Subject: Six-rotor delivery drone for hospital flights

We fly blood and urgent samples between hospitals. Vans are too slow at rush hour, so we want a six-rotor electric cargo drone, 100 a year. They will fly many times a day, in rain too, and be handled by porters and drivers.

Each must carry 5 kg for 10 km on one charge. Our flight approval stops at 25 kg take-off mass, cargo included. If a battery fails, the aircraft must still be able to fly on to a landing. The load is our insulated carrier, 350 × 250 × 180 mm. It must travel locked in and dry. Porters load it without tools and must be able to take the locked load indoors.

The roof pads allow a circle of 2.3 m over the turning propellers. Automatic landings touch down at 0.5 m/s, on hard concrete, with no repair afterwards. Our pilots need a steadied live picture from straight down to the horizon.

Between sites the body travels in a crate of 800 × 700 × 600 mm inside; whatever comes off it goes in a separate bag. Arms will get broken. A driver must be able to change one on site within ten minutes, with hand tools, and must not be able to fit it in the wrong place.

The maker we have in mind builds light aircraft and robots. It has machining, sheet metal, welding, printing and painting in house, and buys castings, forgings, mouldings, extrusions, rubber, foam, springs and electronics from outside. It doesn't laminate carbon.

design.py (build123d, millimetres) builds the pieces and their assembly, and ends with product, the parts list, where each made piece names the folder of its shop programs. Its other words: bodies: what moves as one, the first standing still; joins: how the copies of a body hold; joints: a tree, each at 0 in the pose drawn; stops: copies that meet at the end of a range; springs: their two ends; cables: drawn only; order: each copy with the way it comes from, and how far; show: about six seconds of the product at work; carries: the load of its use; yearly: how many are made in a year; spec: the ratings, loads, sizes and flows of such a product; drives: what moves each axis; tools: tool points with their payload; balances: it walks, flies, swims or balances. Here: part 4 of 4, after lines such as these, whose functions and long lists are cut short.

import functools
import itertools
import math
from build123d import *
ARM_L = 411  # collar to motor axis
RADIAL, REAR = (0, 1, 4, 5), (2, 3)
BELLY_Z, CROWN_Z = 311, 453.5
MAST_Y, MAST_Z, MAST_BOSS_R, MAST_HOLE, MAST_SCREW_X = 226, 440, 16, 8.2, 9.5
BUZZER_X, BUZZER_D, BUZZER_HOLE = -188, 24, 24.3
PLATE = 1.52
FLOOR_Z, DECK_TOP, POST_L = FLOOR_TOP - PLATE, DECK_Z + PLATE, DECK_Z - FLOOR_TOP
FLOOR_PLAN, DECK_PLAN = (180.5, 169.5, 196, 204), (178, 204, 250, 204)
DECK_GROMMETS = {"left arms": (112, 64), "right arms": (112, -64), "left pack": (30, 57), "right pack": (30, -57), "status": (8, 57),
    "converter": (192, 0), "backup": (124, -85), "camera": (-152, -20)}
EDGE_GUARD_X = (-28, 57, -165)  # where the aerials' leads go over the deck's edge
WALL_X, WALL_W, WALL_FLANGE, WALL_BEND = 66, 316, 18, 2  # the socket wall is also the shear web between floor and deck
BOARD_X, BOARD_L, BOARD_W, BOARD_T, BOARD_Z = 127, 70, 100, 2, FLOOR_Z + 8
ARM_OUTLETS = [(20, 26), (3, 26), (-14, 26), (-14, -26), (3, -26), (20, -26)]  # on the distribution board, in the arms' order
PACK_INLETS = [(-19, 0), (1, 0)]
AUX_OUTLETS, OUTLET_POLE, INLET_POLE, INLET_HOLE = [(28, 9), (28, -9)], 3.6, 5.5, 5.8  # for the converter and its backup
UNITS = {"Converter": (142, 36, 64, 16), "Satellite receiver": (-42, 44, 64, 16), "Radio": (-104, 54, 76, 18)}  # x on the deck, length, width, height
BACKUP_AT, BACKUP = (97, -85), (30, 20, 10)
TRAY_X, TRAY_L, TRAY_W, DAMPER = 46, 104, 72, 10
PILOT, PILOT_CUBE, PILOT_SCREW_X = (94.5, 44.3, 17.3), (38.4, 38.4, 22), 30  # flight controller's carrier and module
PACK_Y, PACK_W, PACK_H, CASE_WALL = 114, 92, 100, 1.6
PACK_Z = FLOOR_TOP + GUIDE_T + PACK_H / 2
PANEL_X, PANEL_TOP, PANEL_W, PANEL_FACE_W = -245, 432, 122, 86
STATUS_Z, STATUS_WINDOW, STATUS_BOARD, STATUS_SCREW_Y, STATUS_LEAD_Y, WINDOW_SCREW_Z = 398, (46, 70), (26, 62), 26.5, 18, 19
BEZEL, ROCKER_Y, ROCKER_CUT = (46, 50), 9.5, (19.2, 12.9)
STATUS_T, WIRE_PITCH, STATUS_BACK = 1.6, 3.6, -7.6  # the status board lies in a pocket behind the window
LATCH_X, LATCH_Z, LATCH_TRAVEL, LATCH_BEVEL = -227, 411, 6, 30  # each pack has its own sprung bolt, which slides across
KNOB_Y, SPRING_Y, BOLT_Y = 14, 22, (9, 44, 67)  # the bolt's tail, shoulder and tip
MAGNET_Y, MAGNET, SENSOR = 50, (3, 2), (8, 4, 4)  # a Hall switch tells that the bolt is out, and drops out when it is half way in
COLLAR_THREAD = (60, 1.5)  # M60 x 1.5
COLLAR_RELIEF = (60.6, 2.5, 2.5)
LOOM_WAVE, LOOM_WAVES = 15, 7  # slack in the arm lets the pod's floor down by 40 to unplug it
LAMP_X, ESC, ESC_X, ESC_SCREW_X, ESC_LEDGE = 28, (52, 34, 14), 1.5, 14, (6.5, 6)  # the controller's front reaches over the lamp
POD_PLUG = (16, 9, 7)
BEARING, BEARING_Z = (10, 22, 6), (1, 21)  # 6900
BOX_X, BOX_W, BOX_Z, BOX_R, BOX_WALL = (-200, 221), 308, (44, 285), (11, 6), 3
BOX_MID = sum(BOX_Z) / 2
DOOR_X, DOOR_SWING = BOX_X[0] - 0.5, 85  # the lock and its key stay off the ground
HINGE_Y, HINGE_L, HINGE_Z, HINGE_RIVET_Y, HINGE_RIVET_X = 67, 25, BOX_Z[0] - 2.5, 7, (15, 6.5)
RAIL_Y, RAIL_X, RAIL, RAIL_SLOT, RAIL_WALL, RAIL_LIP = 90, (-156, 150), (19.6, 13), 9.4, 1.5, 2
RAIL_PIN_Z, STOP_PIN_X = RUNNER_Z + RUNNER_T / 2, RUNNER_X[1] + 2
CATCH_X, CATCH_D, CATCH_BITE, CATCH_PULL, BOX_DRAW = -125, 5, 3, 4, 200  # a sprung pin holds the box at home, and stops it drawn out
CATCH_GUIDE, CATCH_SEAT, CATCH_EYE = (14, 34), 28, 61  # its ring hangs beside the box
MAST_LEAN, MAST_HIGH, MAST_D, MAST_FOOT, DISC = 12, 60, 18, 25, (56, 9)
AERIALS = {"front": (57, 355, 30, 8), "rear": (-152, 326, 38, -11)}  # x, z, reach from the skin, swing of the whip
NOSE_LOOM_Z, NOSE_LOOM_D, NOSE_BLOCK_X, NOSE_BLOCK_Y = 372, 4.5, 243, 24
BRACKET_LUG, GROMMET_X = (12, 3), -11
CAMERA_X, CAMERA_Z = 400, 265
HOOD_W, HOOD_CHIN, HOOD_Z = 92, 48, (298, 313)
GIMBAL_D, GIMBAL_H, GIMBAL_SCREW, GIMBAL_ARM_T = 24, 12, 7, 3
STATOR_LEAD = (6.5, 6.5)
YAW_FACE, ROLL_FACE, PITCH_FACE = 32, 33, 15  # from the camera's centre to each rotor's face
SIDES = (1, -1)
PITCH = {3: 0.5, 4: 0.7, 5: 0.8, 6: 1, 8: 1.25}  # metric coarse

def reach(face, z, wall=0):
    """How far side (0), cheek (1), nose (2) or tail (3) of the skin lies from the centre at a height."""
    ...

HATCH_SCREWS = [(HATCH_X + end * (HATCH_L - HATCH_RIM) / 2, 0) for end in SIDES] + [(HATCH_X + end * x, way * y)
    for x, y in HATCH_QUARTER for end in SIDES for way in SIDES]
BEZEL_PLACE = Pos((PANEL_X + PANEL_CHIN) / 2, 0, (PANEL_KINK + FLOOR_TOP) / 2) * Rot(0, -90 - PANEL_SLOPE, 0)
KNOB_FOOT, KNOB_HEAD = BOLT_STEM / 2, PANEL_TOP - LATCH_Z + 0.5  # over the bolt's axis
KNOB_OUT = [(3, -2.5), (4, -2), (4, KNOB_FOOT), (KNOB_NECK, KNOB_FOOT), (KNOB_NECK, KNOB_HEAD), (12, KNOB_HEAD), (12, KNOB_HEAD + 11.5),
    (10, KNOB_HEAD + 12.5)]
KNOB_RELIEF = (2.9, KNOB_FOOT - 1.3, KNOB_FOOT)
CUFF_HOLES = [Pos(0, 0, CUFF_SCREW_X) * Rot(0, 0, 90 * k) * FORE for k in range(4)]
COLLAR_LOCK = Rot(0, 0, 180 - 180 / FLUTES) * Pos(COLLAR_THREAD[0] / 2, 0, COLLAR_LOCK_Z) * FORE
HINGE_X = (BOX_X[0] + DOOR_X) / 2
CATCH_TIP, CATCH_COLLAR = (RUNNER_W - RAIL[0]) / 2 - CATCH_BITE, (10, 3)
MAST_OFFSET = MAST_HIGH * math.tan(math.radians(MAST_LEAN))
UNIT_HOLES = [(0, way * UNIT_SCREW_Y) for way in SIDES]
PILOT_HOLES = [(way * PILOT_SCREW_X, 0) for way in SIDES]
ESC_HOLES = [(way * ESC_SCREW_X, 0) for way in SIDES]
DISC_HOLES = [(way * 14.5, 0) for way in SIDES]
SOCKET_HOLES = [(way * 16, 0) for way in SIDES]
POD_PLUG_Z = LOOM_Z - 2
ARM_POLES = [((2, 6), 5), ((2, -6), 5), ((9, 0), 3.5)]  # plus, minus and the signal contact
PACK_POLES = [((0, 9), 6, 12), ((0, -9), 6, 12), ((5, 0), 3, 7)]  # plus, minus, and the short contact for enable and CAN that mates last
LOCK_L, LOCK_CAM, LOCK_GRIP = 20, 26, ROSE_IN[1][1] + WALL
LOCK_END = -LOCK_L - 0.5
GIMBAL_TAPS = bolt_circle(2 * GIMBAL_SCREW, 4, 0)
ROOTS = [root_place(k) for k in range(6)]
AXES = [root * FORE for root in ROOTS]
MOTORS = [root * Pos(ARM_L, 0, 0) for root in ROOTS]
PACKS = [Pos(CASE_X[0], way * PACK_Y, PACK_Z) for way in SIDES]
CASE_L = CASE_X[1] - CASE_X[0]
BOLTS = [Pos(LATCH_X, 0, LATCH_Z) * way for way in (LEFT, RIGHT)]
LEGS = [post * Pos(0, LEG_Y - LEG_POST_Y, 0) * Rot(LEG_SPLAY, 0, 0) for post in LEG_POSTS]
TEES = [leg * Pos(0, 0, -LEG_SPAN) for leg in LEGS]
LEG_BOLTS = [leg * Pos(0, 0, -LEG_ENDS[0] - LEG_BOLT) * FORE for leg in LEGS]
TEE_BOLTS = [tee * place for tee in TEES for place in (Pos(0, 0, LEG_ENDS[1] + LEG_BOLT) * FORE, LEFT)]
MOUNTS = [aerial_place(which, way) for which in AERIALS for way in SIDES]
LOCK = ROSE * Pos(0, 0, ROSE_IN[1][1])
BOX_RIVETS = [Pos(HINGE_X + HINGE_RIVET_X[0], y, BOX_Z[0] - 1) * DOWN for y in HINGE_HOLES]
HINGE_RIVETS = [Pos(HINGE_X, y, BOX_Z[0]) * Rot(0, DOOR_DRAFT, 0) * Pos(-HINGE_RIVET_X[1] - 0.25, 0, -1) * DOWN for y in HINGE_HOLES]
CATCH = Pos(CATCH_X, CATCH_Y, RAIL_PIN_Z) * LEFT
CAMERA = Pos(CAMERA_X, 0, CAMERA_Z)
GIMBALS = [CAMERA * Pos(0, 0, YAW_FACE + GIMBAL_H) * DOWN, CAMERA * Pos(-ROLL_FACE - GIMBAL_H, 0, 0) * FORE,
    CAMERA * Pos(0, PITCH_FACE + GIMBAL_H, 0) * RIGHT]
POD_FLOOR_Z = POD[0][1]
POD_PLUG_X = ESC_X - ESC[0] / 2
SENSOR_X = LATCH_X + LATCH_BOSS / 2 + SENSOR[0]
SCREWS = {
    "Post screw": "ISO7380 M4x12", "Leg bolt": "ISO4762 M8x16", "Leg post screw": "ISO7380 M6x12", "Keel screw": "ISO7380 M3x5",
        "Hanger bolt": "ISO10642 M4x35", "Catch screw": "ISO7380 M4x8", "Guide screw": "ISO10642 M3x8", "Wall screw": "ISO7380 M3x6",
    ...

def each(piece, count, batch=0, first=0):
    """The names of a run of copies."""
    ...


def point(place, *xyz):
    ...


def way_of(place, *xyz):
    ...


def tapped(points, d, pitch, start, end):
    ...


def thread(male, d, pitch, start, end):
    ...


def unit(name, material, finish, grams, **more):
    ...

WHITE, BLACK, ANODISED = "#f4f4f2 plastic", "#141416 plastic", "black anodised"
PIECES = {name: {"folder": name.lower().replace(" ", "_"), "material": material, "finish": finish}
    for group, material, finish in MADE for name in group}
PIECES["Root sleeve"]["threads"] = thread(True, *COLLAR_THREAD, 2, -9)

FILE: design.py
PIECES["Collar"]["threads"] = thread(False, *COLLAR_THREAD, -7, COLLAR_RELIEF[1]) + [
    {"male": False, "d": 3, "pitch": PITCH[3], "from": point(COLLAR_LOCK, 0, 0, 4), "to": point(COLLAR_LOCK, 0, 0, 0)}]
PIECES["Latch knob"]["threads"] = thread(True, 4, PITCH[4], KNOB_OUT[0][1], KNOB_RELIEF[1])
PIECES["Latch bolt"]["threads"] = [{"male": False, "d": 4, "pitch": PITCH[4], "from": [0, KNOB_FOOT, KNOB_Y], "to": [0, -KNOB_FOOT, KNOB_Y]}]
DARK_SCREWS = ("Cuff screw", "Gear bolt", "Pod floor screw", "Controller screw", "Propeller screw", "Belly screw", "Hood screw", "Gimbal screw")
PIECES |= {name: {"bought": size, "finish": "#202022 paint" if name in DARK_SCREWS else "stainless steel"} for name, size in SCREWS.items()}
STATOR = "wound outrunner stator 6218, 24 slots, 150 KV, 50 V 60 A, with three-pole bullet plug"
GIMBAL_MOTOR = "hollow-shaft gimbal motor 1806 with magnetic encoder, 12 V 0.5 A, 0.03 N m"
CELL_BLOCK = "semi-solid lithium polymer cell stack 12S, 44.4 V 16 Ah, 10 C, tabs welded, in an insulating wrap"
RIVET = "blind rivet 3.2 x 8, dome, aluminium, grip 3.5 to 5"
CAM_LOCK = "cam lock 19 x 20, ramped cam 26"
TIPPED_SCREW = "set screw with nylon tip M3 x 4, socket 1.5"
STOP_HINGE = f"friction hinge 25 long, 0.25 N m, stops at {DOOR_SWING} deg"
PIECES |= {
    "Belly standoff": {"bought": "STANDOFF M4x5"},
    "Board standoff": {"bought": "STANDOFF M3x8"},
    "Hatch standoff": {"bought": "STANDOFF M4x25"},
    "Clinch nut": {"bought": "CLINCH M3"},
    "Rail nut": {"bought": "CLINCH M4"},
    "Rail spacer": unit("aluminium spacer 4.3 x 9 x 3.5", "aluminium", "aluminium", 0.5),
    "Gear nut": {"bought": "ISO10511 M3", "finish": "#202022 paint"},
    "Hanger nut": {"bought": "ISO10511 M4", "finish": "stainless steel"},
    "Key pin": {"bought": "ISO2338 3x12"},
    **dict.fromkeys(("Sleeve pin", "Key blank", "Leg post pin", "Seat pin"), {"bought": "ISO2338 3x8"}),
    "Post dowel": {"bought": "ISO2338 4x8"},
    "Connector pin": {"bought": "ISO2338 2x5"},
    "Latch magnet": {"bought": "MAGNET 3x2"},
    "Latch sensor": unit("unipolar Hall switch 5 V, 10 mT, in a moulded case 8 x 4 x 4, sensing at its end", "PBT", BLACK, 0.5),
    "Mount pin": {"bought": "ISO2338 3x6"},
    "Stop pin": unit("slotted spring pin ISO 8752 4 x 20, heavy duty", "stainless steel", "stainless steel", 1.2),
    "Collar screw": unit(TIPPED_SCREW, "steel, 45H", "black steel", 0.11, threads=thread(True, 3, 0.5, 0.75, 4)),
    "Screw tip": unit(TIPPED_SCREW, "pa66", "white nylon", 0.003),
    "Root O-ring": {"bought": "ORING 36x2"},
    "Bearing outer ring": {"bought": "BEARING 6900"},
    "Bearing inner ring": {"bought": "BEARING 6900"},
    "Pack switch": {"bought": "SWITCH rocker", "finish": "#26262a plastic"},
    "Hatch spacer": unit("nylon spacer 4.3 x 8 x 4", "PA6", "white nylon", 0.2),
    "Hatch washer": {"bought": "NYLON M4"},
    "Hanger washer": unit("penny washer M4, 16 x 1", "stainless steel", "stainless steel", 1.5),
    "Wave washer": unit("wave spring washer 10.2 x 13.6, 30 N at 0.8 high", "spring steel", "bright steel", 0.1, flexible=True),
    "Shim": unit("bearing shim 10 x 13 x 0.8", "spring steel", "bright steel", 0.3),
    "Circlip": unit("shaft circlip DIN 471 10 x 1, groove 9.6 x 1.1", "spring steel", "blackened steel", 0.35, flexible=True),
    **{f"{name} rivet": unit(RIVET, "aluminium AlMg3.5", ANODISED, 0.19, set=True) for name in ("Box", "Hinge")},
    **{f"{name} mandrel": unit(RIVET, "mild steel", "zinc steel", 0.22, set=True) for name in ("Box", "Hinge")},
    "Rivet washer": unit("rivet backing washer 3.3 x 9 x 0.8", "aluminium", "aluminium", 0.12),
    "Pin ring": unit("pull ring 22, wire 1.5", "stainless steel 304", "stainless steel", 0.9),
    "Pack seal": unit("self-adhesive hollow foam strip 4.5 x 7.5, 0.02 N a mm", "foam", "black rubber", 2.5),
    "Door seal": unit("self-adhesive hollow foam strip 9 x 5, 0.02 N a mm", "foam", "black rubber", 9),
    "Box leaf": unit(STOP_HINGE, "stainless steel", ANODISED, 6),
    "Door leaf": unit(STOP_HINGE, "stainless steel", ANODISED, 3),
    "Lock barrel": unit(CAM_LOCK, "zinc die-cast", "chrome", 20, threads=thread(True, 19, 1, 0, -LOCK_L)),
    "Lock plug": unit(CAM_LOCK, "zinc die-cast", "#30343c paint", 16, threads=thread(False, 4, 0.7, LOCK_END - 1.9, LOCK_END + 5)),
    "Lock cam": unit(CAM_LOCK, "zinc steel", "zinc steel", 6),
    "Lock nut": unit(CAM_LOCK, "zinc steel", "zinc steel", 3, threads=thread(False, 19, 1, 0, 3)),
    "Front cap": unit("rubber ferrule for 18 mm tube, red", "rubber EPDM", "#a01422 plastic", 10),
    "Rear cap": unit("rubber ferrule for 18 mm tube, black", "rubber EPDM", "black rubber", 10),
    "Damper": unit("vibration damper 10 x 10, two M3 tapped holes", "silicone", "#d8d8d4 plastic", 2,
        threads=tapped([(0, 0)], 3, 0.5, 0, 4.2) + tapped([(0, 0)], 3, 0.5, DAMPER, DAMPER - 4.2)),
    "Stator": unit(STATOR, "electrical steel", "#4a5a50 paint", 150),
    "Winding": unit(STATOR, "copper", "copper", 85),
    "Phase plug": unit(STATOR, "PA6", BLACK, 4),
    "Magnet ring": unit("outrunner rotor ring 6218 with 28 magnets", "steel and NdFeB", ANODISED, 98),
    "Anticlockwise propeller": unit("carbon propeller 24 x 8 inch, anticlockwise", "carbon composite", "#16181e plastic", 72),
    "Clockwise propeller": unit("carbon propeller 24 x 8 inch, clockwise", "carbon composite", "#16181e plastic", 72),
    "Speed controller": unit("potted field-oriented speed controller 12S, 100 V bridge, 60 A peak, CAN, 12 V lamp output", "aluminium", "#2a2d33 paint", 58,
        threads=tapped(ESC_HOLES, 3, 0.5, 0, 6)),
    "Pod plug": unit("hybrid cable plug, 2 x 60 A and CAN", "PA6", BLACK, 4),
    "White lamp": unit("LED navigation lamp 12 V 1 W, white", "PC", "#dfe3e8 plastic", 3),
    "Red lamp": unit("LED navigation lamp 12 V 1 W, red", "PC", "#ff5060 plastic", 3),
    "Green lamp": unit("LED navigation lamp 12 V 1 W, green", "PC", "#90ffb0 plastic", 3),
    "Arm socket": unit("keyed hybrid blind-mate socket, 2 x 60 A and CAN", "PA6", BLACK, 20),
    "Arm plug": unit("keyed hybrid blind-mate plug, 2 x 60 A and CAN", "PA6", BLACK, 16),
    "Outlet socket": unit("XT60 board socket, 60 A", "PA6", "#e8c020 plastic", 4),
    "Outlet plug": unit("XT60 cable plug, 60 A", "PA6", "#e8c020 plastic", 4),
    "Inlet socket": unit("XT90 board socket, 90 A, 180 A peak", "PA6", "#e8c020 plastic", 8),
    "Inlet plug": unit("XT90 cable plug, 90 A, 180 A peak", "PA6", "#e8c020 plastic", 8),
    "Pack socket": unit("floating blind-mate battery socket, 150 A and 4 signals", "PA6", BLACK, 25, threads=tapped(SOCKET_HOLES, 3, 0.5, 0, -5.5)),
    "Pack plug": unit("blind-mate battery plug, 150 A and 4 late-mating signals", "PA6", BLACK, 22),
    "Cell stack": unit(CELL_BLOCK, "lithium polymer", "#b8bcc4 paint", 2700),
    "Cell wrap": unit(CELL_BLOCK, "PVC", "#2050b0 plastic", 50),
    "Grommet": unit("rubber grommet for a 12 mm hole, 12 x 8, 1.5 mm panel", "rubber", "black rubber", 0.91, flexible=True),
    "Camera grommet": unit("rubber grommet for a 6 mm hole, 6 x 4, 1.5 mm panel", "rubber", "black rubber", 0.23, flexible=True),
    "Edge guard": unit("adhesive-lined edge strip for 1.5 sheet, 16 long", "rubber EPDM", "black rubber", 0.2),
    "Management board": unit("battery protection module 12S 200 A with 250 A fuse, pre-charging two-way switch, "
        "ideal diode that is bridged when armed, current gauge on CAN, balancer and thermistor", "FR4", "green plastic", 80),
    "Backup converter": unit("potted DC-DC converter 100 V to 5 V 3 A", "aluminium", "#2a2d33 paint", 14),
    "Converter": unit("DC-DC converter 100 V to 12 V 5 A and twice 5 V 3 A, fused, with voltage sense", "aluminium", "#2a2d33 paint", 60,
        threads=tapped(UNIT_HOLES, 3, 0.5, 0, 6)),
    "Satellite receiver": unit("dual-aerial RTK satellite receiver 5 V 1.5 W", "aluminium", "#2a2d33 paint", 55,
        threads=tapped(UNIT_HOLES, 3, 0.5, 0, 6)),
    "Radio": unit("2.4 GHz data and video link with 4G modem and powered Ethernet port, 12 V 8 W", "aluminium", "#2a2d33 paint", 95,
        threads=tapped(UNIT_HOLES, 3, 0.5, 0, 6)),
    "Flight controller": unit("flight controller on carrier, three inertial units and barometer, two supply inputs, 5 V 3 W", "aluminium", "#e07818 paint", 75,
        threads=tapped(PILOT_HOLES, 3, 0.5, 0, 6)),
    "Buzzer": unit("sealed panel buzzer 5 V 0.2 W", "ABS", BLACK, 6),
    "Satellite aerial": unit("active satellite aerial, disc 56", "ASA", BLACK, 25, threads=tapped(DISC_HOLES, 3, 0.5, 0, 5)),
    "Front aerial socket": unit("SMA bulkhead socket, 25 long", "brass", "brass", 5, threads=thread(True, 6.35, 0.706, 5, 0)),
    "Rear aerial socket": unit("SMA bulkhead socket, 33 long", "brass", "brass", 7, threads=thread(True, 6.35, 0.706, 5, 0)),
    "Whip aerial": unit("elbow whip aerial 190, SMA", "TPE", BLACK, 18, threads=thread(False, 6.35, 0.706, 0, 6)),
    "Gimbal stator": unit(GIMBAL_MOTOR, "aluminium", ANODISED, 10, threads=tapped(GIMBAL_TAPS, 2, 0.4, 0, 3.5)),
    "Gimbal rotor": unit(GIMBAL_MOTOR, "aluminium", ANODISED, 8, threads=tapped(GIMBAL_TAPS, 2, 0.4, GIMBAL_H, GIMBAL_H - 3.5)),
    "Gimbal controller": unit("three-axis gimbal controller with Ethernet port 12 V 1.5 A", "FR4", "green plastic", 12),
    "Camera": unit("Ethernet camera module with video encoder, lens and inertial sensor 5 V 2 W", "aluminium", "#0e0f12 paint", 30),
}


def rotor_copies(k):
    propeller = f"{('Anticlockwise', 'Clockwise')[k % 2]} propeller-{k // 2 + 1}"
    return [f"{piece}-{k + 1}" for piece in ("Motor bell", "Magnet ring", "Motor shaft", "Wave washer", "Shim", "Circlip",
        "Propeller clamp")] + [propeller, f"Bell fan-{k + 1}"] + each("Bearing inner ring", 2, k) + each("Propeller screw", 4, k)


def pack_copies(k):
    return [f"{piece}-{k + 1}" for piece in ("Pack case", "Pack face", "Pack nose", "Pack plug", "Cell stack", "Cell wrap",
        "Management board", "Pack seal")] + each("Pack screw", 8, k) + each("Cell pad", 2, k)


PACK_NAMES, LATCH_NAMES = ("left pack", "right pack"), ("left latch", "right latch")
BODIES = {
    "airframe": ["Floor-1"],
    **{f"rotor {k + 1}": rotor_copies(k) for k in range(6)},
    **{name: pack_copies(k) for k, name in enumerate(PACK_NAMES)},
    **{name: [f"Latch {piece}-{n}" for piece in ("bolt", "knob", "magnet")] for n, name in enumerate(LATCH_NAMES, 1)},
    "catch": ["Catch pin-1", "Pin ring-1"],
    "box": ["Cargo box-1", "Liner end-1", *[name for piece in ("Hanger", "Hanger bolt", "Hanger washer", "Hanger nut") for name in each(piece, 8)],
        *each("Runner", 2), *each("Box rivet", 4), *each("Box mandrel", 4), *each("Rivet washer", 4, 1), *each("Liner sheet", 2),
        *each("Liner side", 2), *each("Box leaf", 2)],
    "door": ["Door-1", "Door pad-1", "Door seal-1", "Lock rose-1", "Lock barrel-1", "Lock nut-1", *each("Door leaf", 2), *each("Hinge rivet", 4),
        *each("Hinge mandrel", 4), *each("Rivet washer", 4)],
    "lock": ["Lock plug-1", "Lock cam-1", "Cam screw-1"],
    "yaw arm": ["Gimbal rotor-1", "Yaw arm-1", "Gimbal stator-2", *each("Gimbal screw", 2, 1), *each("Gimbal screw", 2, 3)],
    "roll arm": ["Gimbal rotor-2", "Roll arm-1", "Gimbal stator-3", *each("Gimbal screw", 2, 2), *each("Gimbal screw", 2, 4)],
    "camera": ["Gimbal rotor-3", "Camera shell-1", "Camera-1", *each("Gimbal screw", 2, 5)],
}

POSTS = ["Arm post-1", "Arm post-2", "Left post-1", "Right post-1", "Arm post-3", "Arm post-4"]
LAMPS = ["White lamp-1", "Red lamp-1", "White lamp-2", "White lamp-3", "Green lamp-1", "White lamp-4"]
STRAP_NUTS = each("Clinch nut", 6, first=20)
HATCH_SET = {piece: each(f"Hatch {piece}", len(HATCH_SCREWS)) for piece in ("standoff", "spacer", "washer", "screw")}
KEEL_NUTS = [[each("Clinch nut", 4, 2 * level + side, first=26) for level in range(2)] for side in range(2)]  # lower and upper flange of each
POST_DOWELS = [[each("Post dowel", 2, 2 * level + side) for level in range(2)] for side in range(2)]
AERIAL_MOUNTS = each("Front aerial mount", 2) + each("Rear aerial mount", 2)
AERIAL_BACKERS = each("Front aerial backer", 2) + each("Rear aerial backer", 2)
AERIAL_SOCKETS = each("Front aerial socket", 2) + each("Rear aerial socket", 2)


def join(how, firsts, seconds):
    """Joins each of the first copies to its partner, or all of them to one copy."""
    return [[a, b, how] for a, b in zip(firsts, [seconds] * len(firsts) if isinstance(seconds, str) else seconds)]


def six(piece):
    return each(piece, 6)


JOINS = [
    *join("press", each("Belly standoff", 9) + each("Board standoff", 4) + each("Clinch nut", 4) + each("Rail nut", 8), "Floor-1"),
    *join("glue", each("Rail spacer", 8) + each("Side web", 2), "Floor-1"),
    *join("glue", each("Side web", 2) + ["Backup converter-1"], "Deck-1"),
    *[pair for k in range(2) for level in range(2)
        for pair in join("press", KEEL_NUTS[k][level], f"Keel-{k + 1}") + join("press", POST_DOWELS[k][level], POSTS[REAR[k]])],
    *join("press", each("Leg post pin", 4) + each("Seat pin", 4), each("Leg post", 4) * 2),
    *join("press", HATCH_SET["standoff"] + each("Clinch nut", 4, 1) + STRAP_NUTS, "Deck-1"),
    *join("snap", each("Grommet", 8), "Deck-1"),
    *join("glue", six("Edge guard"), "Deck-1"),
    *join("press", each("Clinch nut", 8, 1), "Socket wall-1"),
    *join("press", each("Clinch nut", 4, 4), "Camera plate-1"),
    *join("snap", each("Camera grommet", 2), ["Hood lid-1", "Camera plate-1"]),
    *join("glue", six("Root sleeve"), POSTS),
    *join("press", six("Sleeve pin"), POSTS),  # these and the mounts' pins go in wet with the adhesive
    *join("press", each("Connector pin", 12), six("Root sleeve") + six("Arm spigot")),
    *[pair for k in range(6) for pair in join("glue", each("Key blank", 2, k) + [f"Root seal-{k + 1}"], f"Root sleeve-{k + 1}")
        + join("press", each("Key pin", 2, k), f"Arm spigot-{k + 1}")],
    *join("solder", each("Outlet socket", 8) + each("Inlet socket", 2), "Distribution board-1"),
    *join("press", each("Outlet plug", 8) + each("Inlet plug", 2) + six("Pod plug"),
        each("Outlet socket", 8) + each("Inlet socket", 2) + six("Speed controller")),  # sprung contacts grip them; they pull out by hand
    *join("snap", each("Pack switch", 2), "Switch bezel-1"),
    *join("glue", ["Switch bezel-1", *each("Latch sensor", 2), *each("Bay frame", 2)], "Tail panel-1"),
    *join("glue", each("Latch magnet", 2) + each("Pack seal", 2), each("Latch bolt", 2) + each("Pack face", 2)),
    *join("glue", each("Socket seal", 2) + each("Side web", 2), "Socket wall-1"),
    *join("glue", ["Buzzer-1", "Camera-1", "Door pad-1", "Door seal-1"], ["Lower shell-1", "Camera shell-1", "Door-1", "Door pad-1"]),
    ["Upper shell-1", "Lower shell-1", "glue"],  # a bead of sealant, which carries no flight load; hatch and nose screws hold the upper shell
    *join("glue", AERIAL_BACKERS, "Lower shell-1"),
    *join("glue", AERIAL_SOCKETS, AERIAL_MOUNTS),
    *join("press", each("Front cap", 2) + each("Rear cap", 2), each("Skid", 2) * 2),
    *join("press", each("Stop pin", 2), each("Cargo rail", 2)),
    *join("glue", LAMPS, six("Pod floor")),
    *[pair for a, b in (("Arm socket", "Root sleeve"), ("Arm plug", "Arm spigot"), ("Arm spigot", "Arm tube"), ("Arm cuff", "Arm tube"),
        ("Pod cap", "Pod bowl"), ("Motor mount", "Arm tube"), ("Stator", "Motor base"), ("Magnet ring", "Motor bell"), ("Bell fan", "Motor bell"))
        for pair in join("glue", six(a), six(b))],
    *[pair for a, b in (("Mount pin", "Motor mount"), ("Motor shaft", "Motor bell"))
        for pair in join("press", six(a), six(b))],
    *join("snap", six("Circlip"), six("Motor shaft")),
    *[pair for k in range(6) for pair in join("press", each("Bearing outer ring", 2, k), f"Motor base-{k + 1}")],
    *[pair for k in range(6) for pair in join("glue", each("Bearing inner ring", 2, k), f"Motor shaft-{k + 1}")],  # a light retaining compound, set under preload
    *join("glue", each("Pack plug", 2), each("Pack nose", 2)),
    *join("glue", each("Cell wrap", 2), each("Cell stack", 2)),  # shrunk on, as sold
    *join("solder", each("Management board", 2) * 2, each("Cell stack", 2) + each("Pack plug", 2)),
    *[pair for k in range(2) for pair in join("glue", each("Cell pad", 2, k), f"Cell wrap-{k + 1}")],
    *[pair for sheet in each("Liner sheet", 2) for pair in join("glue", each("Liner side", 2) + ["Liner end-1"], sheet)],
    ["Liner sheet-1", "Cargo box-1", "rests"],
    ["Pin ring-1", "Catch pin-1", "linked"],
]

X, Y, Z, NX, NY, NZ = [1, 0, 0], [0, 1, 0], [0, 0, 1], [-1, 0, 0], [0, -1, 0], [0, 0, -1]
JOINTS = [
    *[{"name": f"rotor {k + 1}", "type": "hinge", "on": "airframe", "moves": f"rotor {k + 1}", "at": point(MOTORS[k], 0, 0, BEARING_Z[1]),
        "axis": way_of(MOTORS[k], 0, 0, 1)} for k in range(6)],
    {"name": "camera yaw", "type": "hinge", "on": "airframe", "moves": "yaw arm", "at": point(GIMBALS[0], 0, 0, 6), "axis": Z, "range": [-150, 150]},
    {"name": "camera roll", "type": "hinge", "on": "yaw arm", "moves": "roll arm", "at": point(GIMBALS[1], 0, 0, 6), "axis": X, "range": [-25, 25]},
    {"name": "camera pitch", "type": "hinge", "on": "roll arm", "moves": "camera", "at": point(GIMBALS[2], 0, 0, 6), "axis": NY, "range": [0, 120]},
    *[{"name": name, "type": "slide", "on": "airframe", "moves": name, "at": point(bolt, 0, 0, BOLT_Y[1]), "axis": way_of(bolt, *NZ),
        "range": [0, LATCH_TRAVEL]} for name, bolt in zip(LATCH_NAMES, BOLTS)],
    *[{"name": name, "type": "slide", "on": "airframe", "moves": name, "at": point(pack, CASE_L / 2, 0, 0), "axis": NX, "range": [0, CASE_L + 30],
        "comes_out": True, "after": {latch: LATCH_TRAVEL}} for name, latch, pack in zip(PACK_NAMES, LATCH_NAMES, PACKS)],
    {"name": "catch", "type": "slide", "on": "airframe", "moves": "catch", "at": point(CATCH, 0, 0, CATCH_SEAT), "axis": Y, "range": [0, CATCH_PULL]},
    {"name": "box", "type": "slide", "on": "airframe", "moves": "box", "at": [0, RAIL_Y, RAIL_PIN_Z], "axis": NX, "range": [0, 330],
        "comes_out": True, "after": {"catch": CATCH_PULL}},
    {"name": "lock", "type": "hinge", "on": "door", "moves": "lock", "at": point(LOCK, 0, 0, 0), "axis": NX, "range": [0, 90],
        "holds_by": ["Lock plug-1", "Lock barrel-1"]},
    {"name": "door", "type": "hinge", "on": "box", "moves": "door", "at": [HINGE_X, 0, HINGE_Z], "axis": NY, "range": [0, DOOR_SWING],
        "after": {"lock": 90}, "holds_by": ["Door leaf-1", "Box leaf-1"]},
]


def put(names, way=Z, travel=30, **more):
    return {"put": [names] if isinstance(names, str) else names, "from": way, "travel": travel, **more}


def group(name, first, steps, way, travel, **more):
    """Built aside on its first copy, then put in."""
    return [{"group": name, "steps": [{"put": [first] if isinstance(first, str) else first}, *steps]}, put(f"@{name}", way, travel, **more)]


def post_steps(k):
    n, (out, back, up) = k + 1, (way_of(ROOTS[k], *v) for v in (X, NX, Z))
    sleeve = [put(f"Root seal-{n}", back, 100), put(each("Key blank", 2, k), out, 10), put(f"Connector pin-{n}", up, 8), put(f"Arm socket-{n}", out, 55)]
    dowels = [put(names, way, 10) for names, way in zip(POST_DOWELS[REAR.index(k)], (NZ, Z))] if k in REAR else []
    return group(f"post {n}", POSTS[k], [*dowels, *group(f"sleeve {n}", f"Root sleeve-{n}", sleeve, out, 30), put(f"Sleeve pin-{n}", up, 10)], Z, 10)


def latch_steps(k):
    n, out = k + 1, way_of(BOLTS[k], *Z)
    return [put(f"Latch spring-{n}", out, 45), *group(f"bolt {n}", f"Latch bolt-{n}", [put(f"Latch magnet-{n}", X, 5)], out, 60), put(f"Latch knob-{n}")]


def leg_post_steps(k):
    n = k + 1
    return group(f"leg post {n}", f"Leg post-{n}", [put(f"Leg post pin-{n}", Z, 10), put(f"Seat pin-{n}", way_of(LEGS[k], *NZ), 10)], NZ, 115)


def arm_steps(k):
    n = k + 1
    out, back, up, down = (way_of(ROOTS[k], *v) for v in (X, NX, Z, NZ))
    bearings = [put([f"Bearing outer ring-{i}", f"Bearing inner ring-{i}"], down, 32) for i in (2 * n, 2 * n - 1)]
    bell = group(f"bell {n}", f"Motor bell-{n}", [put(f"Motor shaft-{n}", up, 50), put(f"Magnet ring-{n}", down, 30),
        put(f"Bell fan-{n}", up, 15), put(f"Wave washer-{n}", down, 35)], up, 40)
    motor = [bearings[0], put(f"Bearing spacer-{n}", down), bearings[1], put([f"Stator-{n}", f"Winding-{n}", f"Phase plug-{n}"], up, 45), *bell,
        put(f"Shim-{n}", down, 8), put(f"Circlip-{n}", down, 8)]
    floor = [put(f"Speed controller-{n}", up, 10), put(each("Controller screw", 2, k), down, 10), put(LAMPS[k], down, 10),
        put(f"Pod plug-{n}", back, 10)]
    spigot = [put(f"Root O-ring-{n}", back, 30), put(each("Key pin", 2, k), back, 15), put(f"Connector pin-{n + 6}", up, 8), put(f"Arm plug-{n}", back, 20)]
    steps = [
        *group(f"spigot {n}", f"Arm spigot-{n}", spigot, back, 70), put(f"Collar-{n}", out, ARM_L), put(f"Arm cuff-{n}", out, ARM_L),
        *[put(name, way_of(AXES[k] * hole, *Z), 15) for name, hole in zip(each("Cuff screw", 4, k), CUFF_HOLES)],
        put(f"Motor mount-{n}", out, 40), put(f"Mount pin-{n}", up, 10), put(f"Pod bowl-{n}", down), put(each("Pod screw", 2, k), up, 20),
            put(f"Pod cap-{n}", up),
        *group(f"motor {n}", f"Motor base-{n}", motor, up, 40), put(each("Motor screw", 4, k), down),
        *group(f"pod floor {n}", f"Pod floor-{n}", floor, down, 20), put(each("Pod floor screw", 4, k), down, 10),
    ]
    lock = put([f"Collar screw-{n}", f"Screw tip-{n}"], way_of(AXES[k] * COLLAR_LOCK, *Z), 8)
    return group(f"arm {n}", f"Arm tube-{n}", steps, out, 50) + [lock]


def propeller_steps(k):
    up = way_of(ROOTS[k], *Z)
    return [put(rotor_copies(k)[7], up), put(f"Propeller clamp-{k + 1}", up), put(each("Propeller screw", 4, k), up)]


def bolt_steps(i, place):
    return [put(f"Gear bolt-{i}", way_of(place, *Z), 35), put(f"Gear nut-{i}", way_of(place, *NZ), 10)]


def gear_steps(side):
    up, steps = way_of(LEGS[2 * side], *Z), []
    for k, end in zip((2 * side, 2 * side + 1), (X, NX)):
        steps += [put(f"Skid tee-{k + 1}", end, 160), put(f"Leg-{k + 1}", up, 40), *bolt_steps(2 * k + 5, TEE_BOLTS[2 * k]),
            *bolt_steps(2 * k + 6, TEE_BOLTS[2 * k + 1])]
    steps += [put(f"Front cap-{side + 1}", X), put(f"Rear cap-{side + 1}", NX)]
    return group(f"gear {side + 1}", f"Skid-{side + 1}", steps, [-v for v in up], 40) + [step for k in (2 * side, 2 * side + 1)
        for step in bolt_steps(k + 1, LEG_BOLTS[k])]


def pack_steps(k):
    n = k + 1
    cells = group(f"cells {n}", [f"Cell stack-{n}", f"Cell wrap-{n}"], [put(f"Management board-{n}", X), put(f"Pack plug-{n}", X),
        put(f"Pack nose-{n}", X, 45), put(f"Cell pad-{2 * n - 1}"), put(f"Cell pad-{2 * n}", NZ)], X, CASE_L + 10)
    steps = [*group(f"face {n}", f"Pack face-{n}", [put(f"Pack seal-{n}", X)], NX, 30), put(each("Pack screw", 4, 2 * k), NX, 50), *cells,
        put(each("Pack screw", 4, 2 * k + 1), X)]
    return group(f"pack {n}", f"Pack case-{n}", steps, NX, CASE_L + 70,
        aside=dict.fromkeys(BODIES[LATCH_NAMES[k]], [0, -SIDES[k] * LATCH_TRAVEL, 0]))


def aerial_steps(k):
    out = way_of(MOUNTS[k], *Z)
    return [put(AERIAL_MOUNTS[k], out, 10), put(each("Aerial screw", 2, k), out, 15), put(AERIAL_SOCKETS[k], out, 40),
        put(f"Whip aerial-{k + 1}", out, 10)]


def rivet_steps(name, places):
    return [put([f"{name} rivet-{n}", f"{name} mandrel-{n}"], way_of(place, *Z), 15) for n, place in enumerate(places, 1)]


def gimbal_motor(n, way):
    return put([f"Gimbal stator-{n}", f"Gimbal rotor-{n}"], way, 15)


BEZEL_OUT = way_of(BEZEL_PLACE, *Z)
ORDER = [
    {"put": ["Floor-1"]}, put(each("Belly standoff", 9) + each("Rail nut", 8)),
    put(each("Board standoff", 4) + each("Clinch nut", 4) + each("Rail spacer", 8), NZ), put(each("Pack guide", 2)), put(each("Guide screw", 4)),
    *[step for k in range(6) for step in post_steps(k)], put(each("Post screw", 12), NZ),
    *group("wall", "Socket wall-1", [put(each("Clinch nut", 4, 2), Z, 5), put(each("Clinch nut", 4, 3), NZ, 5), put(each("Pack socket", 2), NX),
        put(each("Socket screw", 4), X), put(each("Socket seal", 2), NX), put("Side web-1", Y, 10), put("Side web-2", NY, 10)], Z, 10),
    put(each("Wall screw", 4), NZ),
    *[step for k, (lower, upper) in enumerate(KEEL_NUTS)
        for step in group(f"keel {k + 1}", f"Keel-{k + 1}", [put(lower, Z, 5), put(upper, NZ, 5)], Z, 10)],
    put(each("Keel screw", 8), NZ),
    *group("tail", "Tail panel-1", [
        put("Status board-1", NX), put(each("Status screw", 2, 1), NX), put("Status window-1", NX), put(each("Status screw", 2), NX),
            put("Switch bezel-1", BEZEL_OUT), put(each("Pack switch", 2), BEZEL_OUT),
        *latch_steps(0), *latch_steps(1), put(each("Latch sensor", 2), X), put("Bay frame-1", Y, 10), put("Bay frame-2", NY, 10)], Z, 10),
    put(each("Panel screw", 2), NZ),
    *group("deck", "Deck-1", [
        put(HATCH_SET["standoff"] + STRAP_NUTS, NZ), put(each("Clinch nut", 4, 1)), put(each("Pack guide", 2, 1), NZ),
            put(each("Guide screw", 4, 1), NZ),
        put(each("Grommet", 8), Z, 40), put("Backup converter-1"), put(each("Damper", 4)), put(each("Damper screw", 4), NZ),
            put(each("Edge guard", 3), Y, 5), put(each("Edge guard", 3, 1), NY, 5),
        put("Nose block-1", NZ), put(each("Block screw", 2))], Z, 70),
    put(each("Post screw", 12, 1) + each("Wall screw", 4, 1) + each("Panel screw", 2, 1) + each("Keel screw", 8, 1)),
    *[step for k in range(4) for step in leg_post_steps(k)], put(each("Leg post screw", 4)),
    *group("belly", "Lower shell-1", [put(name, way_of(mount, *NZ), 10) for name, mount in zip(AERIAL_BACKERS, MOUNTS)], NZ, 80),
    put(each("Belly screw", 7) + each("Cargo rail", 2) + ["Buzzer-1"], NZ), put(each("Rail mouth", 2), NZ), put(each("Rail screw", 8), NZ),
        put("Stop pin-1", Y), put("Stop pin-2", NY),
    *group("catch", "Catch guide-1", [put("Catch spring-1", NY), put("Catch pin-1", NY, 75), {"put": ["Pin ring-1"], "in_place": "opened"}], Y, 10),
        put(each("Catch screw", 2), NZ),
    *[put(f"{piece}-{k + 1}", way_of(leg, *NZ), 55) for k, leg in enumerate(LEGS) for piece in ("Leg socket", "Leg bolt")],
    *group("top", "Upper shell-1", [put(each("Mast", 2)), put(each("Mast screw", 4), NZ, 70), put(each("Satellite aerial", 2)),
        put(each("Disc screw", 4), NZ, 8)], Z, 110),
    *[step for k in range(4) for step in aerial_steps(k)], *gear_steps(0), *gear_steps(1),
    put("Camera bracket-1", X), put(each("Nose screw", 4), X, 20),
    *group("gimbal", "Hood-1", [
        gimbal_motor(1, NZ), put(each("Gimbal screw", 2), Z, 40), put("Gimbal controller-1"), put(each("Hood screw", 2, 2)),
        put("Yaw arm-1", NZ), put(each("Gimbal screw", 2, 3), NZ, 10), gimbal_motor(2, X), put(each("Gimbal screw", 2, 1), NX, 10),
        put("Roll arm-1", X), put(each("Gimbal screw", 2, 4), X, 10), gimbal_motor(3, NY), put(each("Gimbal screw", 2, 2), Y, 10),
        put("Camera shell-1", NY), put(each("Gimbal screw", 2, 5), NY, 40), put("Camera-1", NZ),
        *group("lid", "Hood lid-1", [put("Camera grommet-1"), put(each("Damper", 4, 1)), put(each("Damper screw", 4, 2), NZ)], Z, 10),
            put(each("Hood screw", 4)),
        *group("plate", "Camera plate-1", [put("Camera grommet-2"), put(each("Clinch nut", 4, 4), NZ)], Z, 10), put(each("Damper screw", 4, 3))], NZ, 20),
    put(each("Plate screw", 4), Z, 60),
    *[step for k in range(6) for step in arm_steps(k)],
    *group("board", "Distribution board-1", [put(each("Outlet socket", 8) + each("Inlet socket", 2))], Z, 10)[:1],
    {"put": ["@board"], "path": [[0, 0, 10], [2, 0, 0], [0, 0, 100], [-10, 0, 0], [0, 0, 40]]},
    put(each("Board screw", 4), Z, 130), put(each("Outlet plug", 8) + each("Inlet plug", 2), Z, 130),
    *[step for k, name in enumerate(UNITS) for step in group(name.lower(), f"Unit strap-{k + 1}",
        [put(f"{name}-1"), put(each("Unit screw", 2, k), NZ)], Z, 40)],
    put(six("Strap screw")),
    *group("tray", "Pilot tray-1", [put("Flight controller-1"), put(each("Unit screw", 2, 3), NZ)], Z, 40), put(each("Damper screw", 4, 1)),
    put("Hatch gasket-1", Z, 40), put(HATCH_SET["spacer"]), put("Hatch-1", Z, 40), put(HATCH_SET["washer"]), put(HATCH_SET["screw"]),
    *[step for k in range(6) for step in propeller_steps(k)],
    *group("cargo", "Cargo box-1", [
        put(each("Hanger", 8)), put(each("Runner", 2)), put(each("Hanger bolt", 8), Z, 40), put(each("Hanger washer", 8), NZ),
            put(each("Hanger nut", 8), NZ), put(each("Rivet washer", 4, 1)),
        *group("door", "Door-1", [
            put("Lock rose-1", NX), put(["Lock barrel-1", "Lock plug-1"], NX), put("Lock nut-1", X), put("Lock cam-1", X), put("Cam screw-1", X),
            put(["Door leaf-1", "Box leaf-1"], NZ), put(["Door leaf-2", "Box leaf-2"], NZ), put(each("Rivet washer", 4)),
                *rivet_steps("Hinge", HINGE_RIVETS), put("Door pad-1", X), put("Door seal-1", X)], NX, 30)[:1],
        put("Liner end-1", NX, 430), put("Liner sheet-1", NX, 430), put(each("Liner side", 2), NX, 430), put("Liner sheet-2", NX, 430),
        {"put": ["@door"], "path": [[0, 0, -10], [-40, 0, 0]]}, *rivet_steps("Box", BOX_RIVETS)], NX, 340,
        aside=dict.fromkeys(BODIES["catch"], [0, CATCH_PULL, 0])),
    *pack_steps(0), *pack_steps(1),
]

RED, DARK, GREY, BLUE = "#c02020 plastic", "black rubber", "#808488 plastic", "#2050b0 plastic"
PAIR = [(1, RED), (-1, DARK)]
LOOM = [(4, RED), (4, DARK), (2.5, GREY)]  # 12 AWG plus and minus, CAN pair


def cable(d, finish, corners, bodies=None):
    """A lead through these corners, each rounded to three and a half diameters."""
    corners, bodies = [Vector(*p) for p in corners], bodies or ["airframe"] * len(corners)
    ways = [(b - a).normalized() for a, b in zip(corners, corners[1:])]
    through = [(bodies[0], corners[0], ways[0])]
    for body, corner, before, after in zip(bodies[1:], corners[1:], ways, ways[1:]):
        lead = 3.5 * d * math.tan(math.radians(before.get_angle(after)) / 2)
        if lead < 1:
            through.append((body, corner, (before + after).normalized()))
        else:
            through += [(body, corner - before * lead, before), (body, corner + after * lead, after)]
    through.append((bodies[-1], corners[-1], ways[-1]))
    return {"d": d, "finish": finish, "through": [[body, [round(v, 2) for v in p], [round(v, 3) for v in way]] for body, p, way in through]}


def flip(way, corners):
    return [(x, way * y, z) for x, y, z in corners]


PLUG_TOP = BOARD_Z + BOARD_T + 22
PILOT_FRONT, PILOT_SIDE, PILOT_Z = TRAY_X + PILOT[0] / 2, PILOT[1] / 2, DECK_TOP + DAMPER + PLATE + 8


def arm_cables(k):
    way, row = (1, k) if k < 3 else (-1, 5 - k)  # row: 0 front, 1 side, 2 rear
    x, y = BOARD_X + ARM_OUTLETS[k][0], abs(ARM_OUTLETS[k][1])
    riser = (DECK_GROMMETS["left arms"][0] + 2.6 * (1 - row), DECK_GROMMETS["left arms"][1])
    leads = []
    for i, ((d, finish), (pole, _)) in enumerate(zip(LOOM, ARM_POLES)):
        hand = (1, -1, 0)[i]
        in_pod, waves = (3 * hand, POD_PLUG_Z + (1 if hand else -2.3)), range(LOOM_WAVES)
        slack = [point(ROOTS[k], 90 + 34 * n, 4.5 * hand, LOOM_WAVE * (-1) ** n) for n in waves]
        leads.append(cable(d, finish, [point(AXES[k], *pole, -14), point(AXES[k], *pole, 60), *slack, point(MOTORS[k], -75, *in_pod),
            point(MOTORS[k], POD_PLUG_X - POD_PLUG[2], *in_pod)]))
        fore = -hand * way  # which of the pair lies toward the nose
        mouth = [point(AXES[k], *pole, -44), point(AXES[k], *pole, (-130, -120 + 2.5 * fore, -150)[row])]
        z = mouth[1][2]
        run = [[], [(77 + 3 * fore, 169 + 2.5 * fore, z), (100 + 5 * fore, 118, z + 10)],
            [(-34, 170 + 2.5 * fore, z + 14), (75 + 3 * fore, 170 + 2.5 * fore, z + 14), (98 + 5 * fore, 112, z + 18)]][row]
        top = run[-1][2] if run else z
        signal = [(*riser, top), (*riser, PILOT_Z + 1), (riser[0], 3 + 5 * row, PILOT_Z + 1), (PILOT_FRONT, 3 + 5 * row, PILOT_Z + 1)]
        end = [(x, y + OUTLET_POLE * fore, top), (x, y + OUTLET_POLE * fore, PLUG_TOP)] if hand else signal
        leads.append(cable(d, finish, mouth + flip(way, run + end)))
    ledge = ESC_X + ESC[0] / 2 - ESC_LEDGE[0]
    return leads + [cable(1.2, finish, [point(MOTORS[k], x, y, POD_FLOOR_Z + 5) for x in (ledge, LAMP_X - 3.9)]) for y, finish in PAIR]

def side_cables(k):
    """The leads that each side of the fuselage has once."""
    way, inlet, socket_back = SIDES[k], BOARD_X + PACK_INLETS[k][0], WALL_X + 10
    leads = []
    for ((_, y), d, _), finish in zip(PACK_POLES, (RED, DARK)):
        start, pole = way * PACK_Y + y, math.copysign(INLET_POLE, y)
        leads.append(cable(d, finish, [(socket_back, start, PACK_Z), (socket_back + 24 + way * y / 3, start, PACK_Z), (inlet, pole, PACK_Z),
            (inlet, pole, PLUG_TOP)]))
    x, y = DECK_GROMMETS["left pack"]
    leads.append(cable(2, GREY, flip(way, [(socket_back, PACK_Y, PACK_Z + 5), (86, PACK_Y, PACK_Z + 5), (86, 40, PACK_Z + 5), (x + 2.3, 40, PACK_Z + 5),
        (x + 2.3, y, LATCH_Z), (x + 2.3, y, PILOT_Z), (x + 2.3, PILOT_SIDE, PILOT_Z)])))  # the pack's gauge, on CAN
    for n, finish in [*PAIR, (0, GREY)]:  # the bolt's Hall switch: 5 V, ground and signal
        riser = x - 1.2 - n
        leads.append(cable(1, finish, flip(way, [(SENSOR_X, MAGNET_Y, LATCH_Z + n), (x - 16, MAGNET_Y, LATCH_Z + n), (riser, y, LATCH_Z + n),
            (riser, y, PILOT_Z), (riser, PILOT_SIDE, PILOT_Z)])))
    for tab in SIDES:  # the switch loop that enables the pack
        x, y, z = start = point(BEZEL_PLACE, 3.5 * tab, way * ROCKER_Y, -15.1)
        leads.append(cable(1.5, GREY, [start, point(BEZEL_PLACE, 3.5 * tab, way * ROCKER_Y, -30),
            *flip(way, [(-120, 30, 352 + tab), (86, 30, 352 + tab), (86, PACK_Y + tab, PACK_Z - 5), (socket_back, PACK_Y + tab, PACK_Z - 5)])]))
    receiver, radio, over = UNITS["Satellite receiver"], UNITS["Radio"], DECK_TOP + 6
    edge, sockets = DECK_PLAN[0] + 4, {which: (x, reach(0, z) - 4, z) for which, (x, z, *_) in AERIALS.items()}
    (fx, _, fz), (rx, _, rz) = sockets["front"], sockets["rear"]
    routes = [
        [(receiver[0], receiver[2] / 2, over), (receiver[0], 90, over), (EDGE_GUARD_X[0], edge, over), (EDGE_GUARD_X[0], edge, 411), (0, 208, 412),
            (0, MAST_Y, 412), (0, MAST_Y, MAST_Z + 2), (0, MAST_Y + MAST_OFFSET, MAST_Z + MAST_HIGH)],
        [(radio[0], radio[2] / 2, over + 6), (radio[0], 88, over + 6), (fx, 88, over + 4), (fx, edge, over), (fx, edge, fz), sockets["front"]],
        [(radio[0] - 16, radio[2] / 2, over), (radio[0] - 16, 100, over), (EDGE_GUARD_X[2], edge, over), (EDGE_GUARD_X[2], edge, 360),
            (EDGE_GUARD_X[2], 172, rz), (rx, 180.5, rz), sockets["rear"]],
    ]
    converter = UNITS["Converter"]
    return leads + [cable(2, DARK, flip(way, route)) for route in routes] + [
        cable(2.5, GREY, flip(way, [(converter[0] - converter[1] / 2, 19, PILOT_Z - 5), (PILOT_FRONT, 19, PILOT_Z - 4)]))]


def converter_cables(n, finish):
    """One pole from the board to each converter, and from the backup to the flight controller."""
    (x, y), (riser, _), (backup_riser, backup_y) = AUX_OUTLETS[0], DECK_GROMMETS["converter"], DECK_GROMMETS["backup"]
    x, y, backup_y, over = BOARD_X + x, y + n * OUTLET_POLE, backup_y - 1.2 * n, DECK_TOP + 6.5
    converter_end, outlet_x = UNITS["Converter"][0] + UNITS["Converter"][1] / 2, BACKUP_AT[0] - BACKUP[0] / 2
    return [
        cable(2.5, finish, [(x, y, PLUG_TOP), (x, y, 405), (riser, 1.4 * n, 405), (riser, 1.4 * n, over + 5), (converter_end, 12 * n, over + 5)]),
        cable(1.5, finish, [(x, -y, PLUG_TOP), (x, -y, 412 - 2 * n), (backup_riser, backup_y, 412 - 2 * n), (backup_riser, backup_y, over),
            (outlet_x + BACKUP[0], backup_y, over)]),
        cable(1.5, finish, [(outlet_x, backup_y, over), (72 - n, backup_y, over), (72 - n, -50, PILOT_Z), (72 - n, -PILOT_SIDE, PILOT_Z)]),
    ]


GIMBAL_BOARD_Z = HOOD_Z[1] + 10 - CAMERA_Z


def gimbal_cable(corners, *bodies):
    """A thin multi-core lead from the gimbal controller, given about the camera's centre."""
    return cable(1, DARK, [point(CAMERA, *p) for p in corners], ["airframe", *bodies])


def motor_leads(corners, *bodies):
    """Three phase leads and the encoder's lead, side by side from the gimbal controller to one of its motors."""
    bundle = (((0.4, -0.2, -0.2), RED), ((-0.2, 0.4, -0.2), BLUE), ((-0.2, -0.2, 0.4), DARK), ((0.4, 0.4, 0.4), GREY))
    return [cable(0.5, finish, [point(CAMERA * Pos(shift), *p) for p in corners], ["airframe", *bodies]) for shift, finish in bundle]


# Supply: two packs of 44.4 V, 16 Ah and 160 A each, in parallel, each with a 250 A fuse and a 200 A two-way switch.
#   Ideal diodes keep the packs apart until arming; then they are bridged, so that the cells take the rotors' braking current.
#   A pack's plug is dead until its short contact has mated and its tail switch closes the enable loop, so the two switches cut all drives.
#   Each pack reports current, charge, cell voltages and temperature on CAN; in flight its switch opens only on a short circuit.
#   The flight controller arms only if both packs report, their voltages agree within 0.5 V and both Hall switches show their bolts out.
# 44.4 V rail: pack sockets, 8 AWG, XT90, distribution board; 71 A in still hover with cargo, 85 A with gusts. The flight controller
#   holds the sum of the rotors to 280 A, or to 150 A if one pack drops out.
# Rotors: each has its speed controller in the pod, fed by a 60 A fuse, an XT60 outlet, 12 AWG, the root connector and the pod plug (12 to 14 A
#   in hover; 58 A at full thrust, for seconds), and commanded over CAN. The motor's three pins plug into the controller, and a 12 V pair
#   goes to the lamp. No brakes or encoders.
# 12 V rail, 5 A, from the converter on its fused outlet: the radio, and through the radio's Ethernet lead the gimbal controller, which drives
#   the three gimbal motors, reads their encoders, feeds the camera and passes its video on to the radio.
# 5 V rails, two of 3 A, from the converter, and a third from the backup converter on a fuse of its own: flight controller, and through it
#   the satellite receiver, status board, buzzer and Hall switches. Receiver, radio and status board each have a data lead to it.
# Coaxial leads: receiver to both masts, radio to the four whips.
# The looms are laced and tied to the posts, and the small leads end in plugs; ties and small plugs aren't drawn
STATUS_X, RADIO_BACK = PANEL_X - STATUS_BACK, UNITS["Radio"][0] - UNITS["Radio"][1] / 2
(CAMERA_RISER_X, CAMERA_RISER_Y), (STATUS_RISER_X, STATUS_RISER_Y) = DECK_GROMMETS["camera"], DECK_GROMMETS["status"]
CABLES = [
    *[lead for k in range(6) for lead in arm_cables(k)], *side_cables(0), *side_cables(1),
    *[lead for pole in PAIR for lead in converter_cables(*pole)],
    *[cable(1.5, finish, [(142 + n, 32, 436), (142 + n, 50 + n, 436), (-88 - n, 50 + n, 436), (-88 - n, 38, 436)]) for n, finish in PAIR],  # converter to radio
    *[cable(1.5, finish, [(TRAY_X - PILOT[0] / 2, 2 * n, 443), (-20, 2 * n, 441)])
      for n, finish in [*PAIR, (0, GREY)]],  # flight controller to receiver: 5 V, ground and the CAN pair for position and heading
    cable(2.5, GREY, [(8, -PILOT_SIDE, PILOT_Z), (8, -50, PILOT_Z), (-88, -50, 438), (-88, -38, 438)]),  # flight controller to radio
    *[cable(1.5, finish, [(STATUS_RISER_X + 2 * n, PILOT_SIDE, PILOT_Z), (STATUS_RISER_X + 2 * n, STATUS_RISER_Y, PILOT_Z),
        (STATUS_RISER_X + 2 * n, STATUS_RISER_Y, STATUS_Z - WIRE_PITCH * n),
        (-150, STATUS_LEAD_Y, STATUS_Z - WIRE_PITCH * n), (STATUS_X, STATUS_LEAD_Y, STATUS_Z - WIRE_PITCH * n)])
      for n, finish in [*PAIR, (0, GREY)]],  # flight controller to status board: 5 V, ground and the alarm line
    *[cable(1.5, finish, [(STATUS_X, -STATUS_LEAD_Y, STATUS_Z + WIRE_PITCH / 2 * n), (BUZZER_X + n, -STATUS_LEAD_Y, STATUS_Z + WIRE_PITCH / 2 * n),
        (BUZZER_X + n, 0, 350), (BUZZER_X + n, 0, BELLY_Z + 12)]) for n, finish in PAIR],  # status board to buzzer
    cable(4, DARK, [(RADIO_BACK, CAMERA_RISER_Y, 443), (CAMERA_RISER_X, CAMERA_RISER_Y, 443), (CAMERA_RISER_X, CAMERA_RISER_Y, 388),
        (90, CAMERA_RISER_Y, 388), (125, 0, 388), (170, 0, 388), (230, 0, NOSE_LOOM_Z), (CAMERA_X + GROMMET_X, 0, NOSE_LOOM_Z),
        (CAMERA_X + GROMMET_X, 0, HOOD_Z[1] + 15.6)]),  # radio to gimbal controller: Ethernet and 12 V, bedded in sealant at the nose
    *motor_leads([(*STATOR_LEAD, GIMBAL_BOARD_Z), (*STATOR_LEAD, YAW_FACE + GIMBAL_H)], "airframe"),  # to the yaw motor
    *motor_leads(  # through the yaw shaft to the roll motor
        [(0, -1.2, GIMBAL_BOARD_Z), (0, -1.2, 24), (-16, -18, 24), (-43.2, -18, 12), (-43.2, -18, 0), (-43.2, -GIMBAL_D / 2, 0)], *["yaw arm"] * 5),
    *motor_leads(  # and through the roll shaft to the pitch motor
        [(1, 0.6, GIMBAL_BOARD_Z), (1, 0.6, 23), (-16, 15, 25), (-55, 15, 14), (-55, 0.6, 0.6), (-25, 0.6, 0.6), (-25, 14, 17), (0, 25.2, 19),
            (0, 25.2, GIMBAL_D / 2)],
        *["yaw arm"] * 4, *["roll arm"] * 4),
    gimbal_cable(  # through all three to the camera
        [(-1, 0.6, GIMBAL_BOARD_Z), (-1, 0.6, 26), (-16, -15, 26), (-55, -15, 14), (-55, -0.6, -0.6), (-25, -0.6, -0.6), (-25, 16, -14),
            (-14, 37, -14), (0, 37, 0), (0, 9.8, 0)],
        *["yaw arm"] * 4, *["roll arm"] * 4, "camera"),
]

SPIN = {f"rotor {k + 1}": (-1) ** k for k in range(6)}
CARGO_KG, VOLTS, THRUST = 5, 44.4, 116  # full thrust of one rotor, N
TOUCHDOWN = 500  # N on each leg in an automatic landing at 0.5 m/s
product = {
    "name": "Hexacopter cargo drone",
    "yearly": 100,
    "pieces": PIECES,
    "bodies": BODIES,
    "joins": JOINS,
    "joints": JOINTS,
    "stops": [
        *[{"joint": name, "at": end, "between": [f"Latch knob-{n}", "Tail panel-1"]} for n, name in enumerate(LATCH_NAMES, 1) for end in (0, LATCH_TRAVEL)],
        {"joint": "catch", "at": 0, "between": ["Catch pin-1", "Cargo rail-1"]},
        {"joint": "catch", "at": CATCH_PULL, "between": ["Catch pin-1", "Catch guide-1"]},
        *[{"joint": name, "at": 0, "between": [f"Pack plug-{k + 1}", f"Pack socket-{k + 1}"]} for k, name in enumerate(PACK_NAMES)],
        {"joint": "box", "at": 0, "between": ["Runner-1", "Stop pin-1"]},
        {"joint": "door", "at": DOOR_SWING, "between": ["Door leaf-1", "Box leaf-1"]},
    ],
    "springs": [
        *[{"copy": f"Latch spring-{n}", "from": ["airframe", point(bolt, 0, 0, SPRING_Y)], "to": [name, point(bolt, 0, 0, BOLT_Y[1])]}
            for n, (name, bolt) in enumerate(zip(LATCH_NAMES, BOLTS), 1)],
        {"copy": "Catch spring-1", "from": ["airframe", point(CATCH, 0, 0, CATCH_SEAT)], "to": ["catch", point(CATCH, 0, 0, CATCH_COLLAR[1])]},
    ],
    "drives": [
        *[{"joint": f"rotor {n}", "by": [f"Stator-{n}", f"Magnet ring-{n}"], "rated": 1.3, "peak": 3, "speed": 6300 * 6} for n in range(1, 7)],
        *[{"joint": f"camera {axis}", "by": [f"Gimbal stator-{n}", f"Gimbal rotor-{n}"], "rated": 0.02, "peak": 0.03, "speed": 90}
            for n, axis in enumerate(("yaw", "roll", "pitch"), 1)],
    ],
    "tools": [{"on": "Cargo box-1", "at": [sum(BOX_X) / 2, 0, BOX_MID], "payload_kg": CARGO_KG}],
    "balances": True,
    "carries": [{"on": ["Cargo box-1"], "newtons": 9.81 * CARGO_KG}],
    "cables": CABLES,
    "order": ORDER,
    "show": [
        {"move": {"lock": 90}, "seconds": 0.3},
        {"move": {"door": DOOR_SWING}, "seconds": 0.6},
        {"move": {"door": 0}, "seconds": 0.6},
        {"move": {"lock": 0}, "seconds": 0.3},
        {"move": {name: 900 * way for name, way in SPIN.items()} | {"camera pitch": 90, "camera yaw": 80, "camera roll": 15},
            "seconds": 1.6, "steady": True},
        {"move": {name: 2340 * way for name, way in SPIN.items()} | {"camera pitch": 60, "camera yaw": -80, "camera roll": -15},
            "seconds": 1.6, "steady": True},
        {"move": {name: 3240 * way for name, way in SPIN.items()} | {"camera pitch": 0, "camera yaw": 0, "camera roll": 0},
            "seconds": 1.2, "steady": True},
    ],
    "spec": {
        "grams": 19600,
        "volts": VOLTS,
        "watts": 3700,  # in hover with cargo
        "loads": [
            *[{"on": f"Motor mount-{k + 1}", "newtons": THRUST, "way": Z, "at": point(MOTORS[k], 0, 0, 0)} for k in (1, 2)],
            {"on": "Skid tee-1", "newtons": TOUCHDOWN, "way": Z, "at": point(TEES[0], 0, 0, 0)},
        ],
    },
}
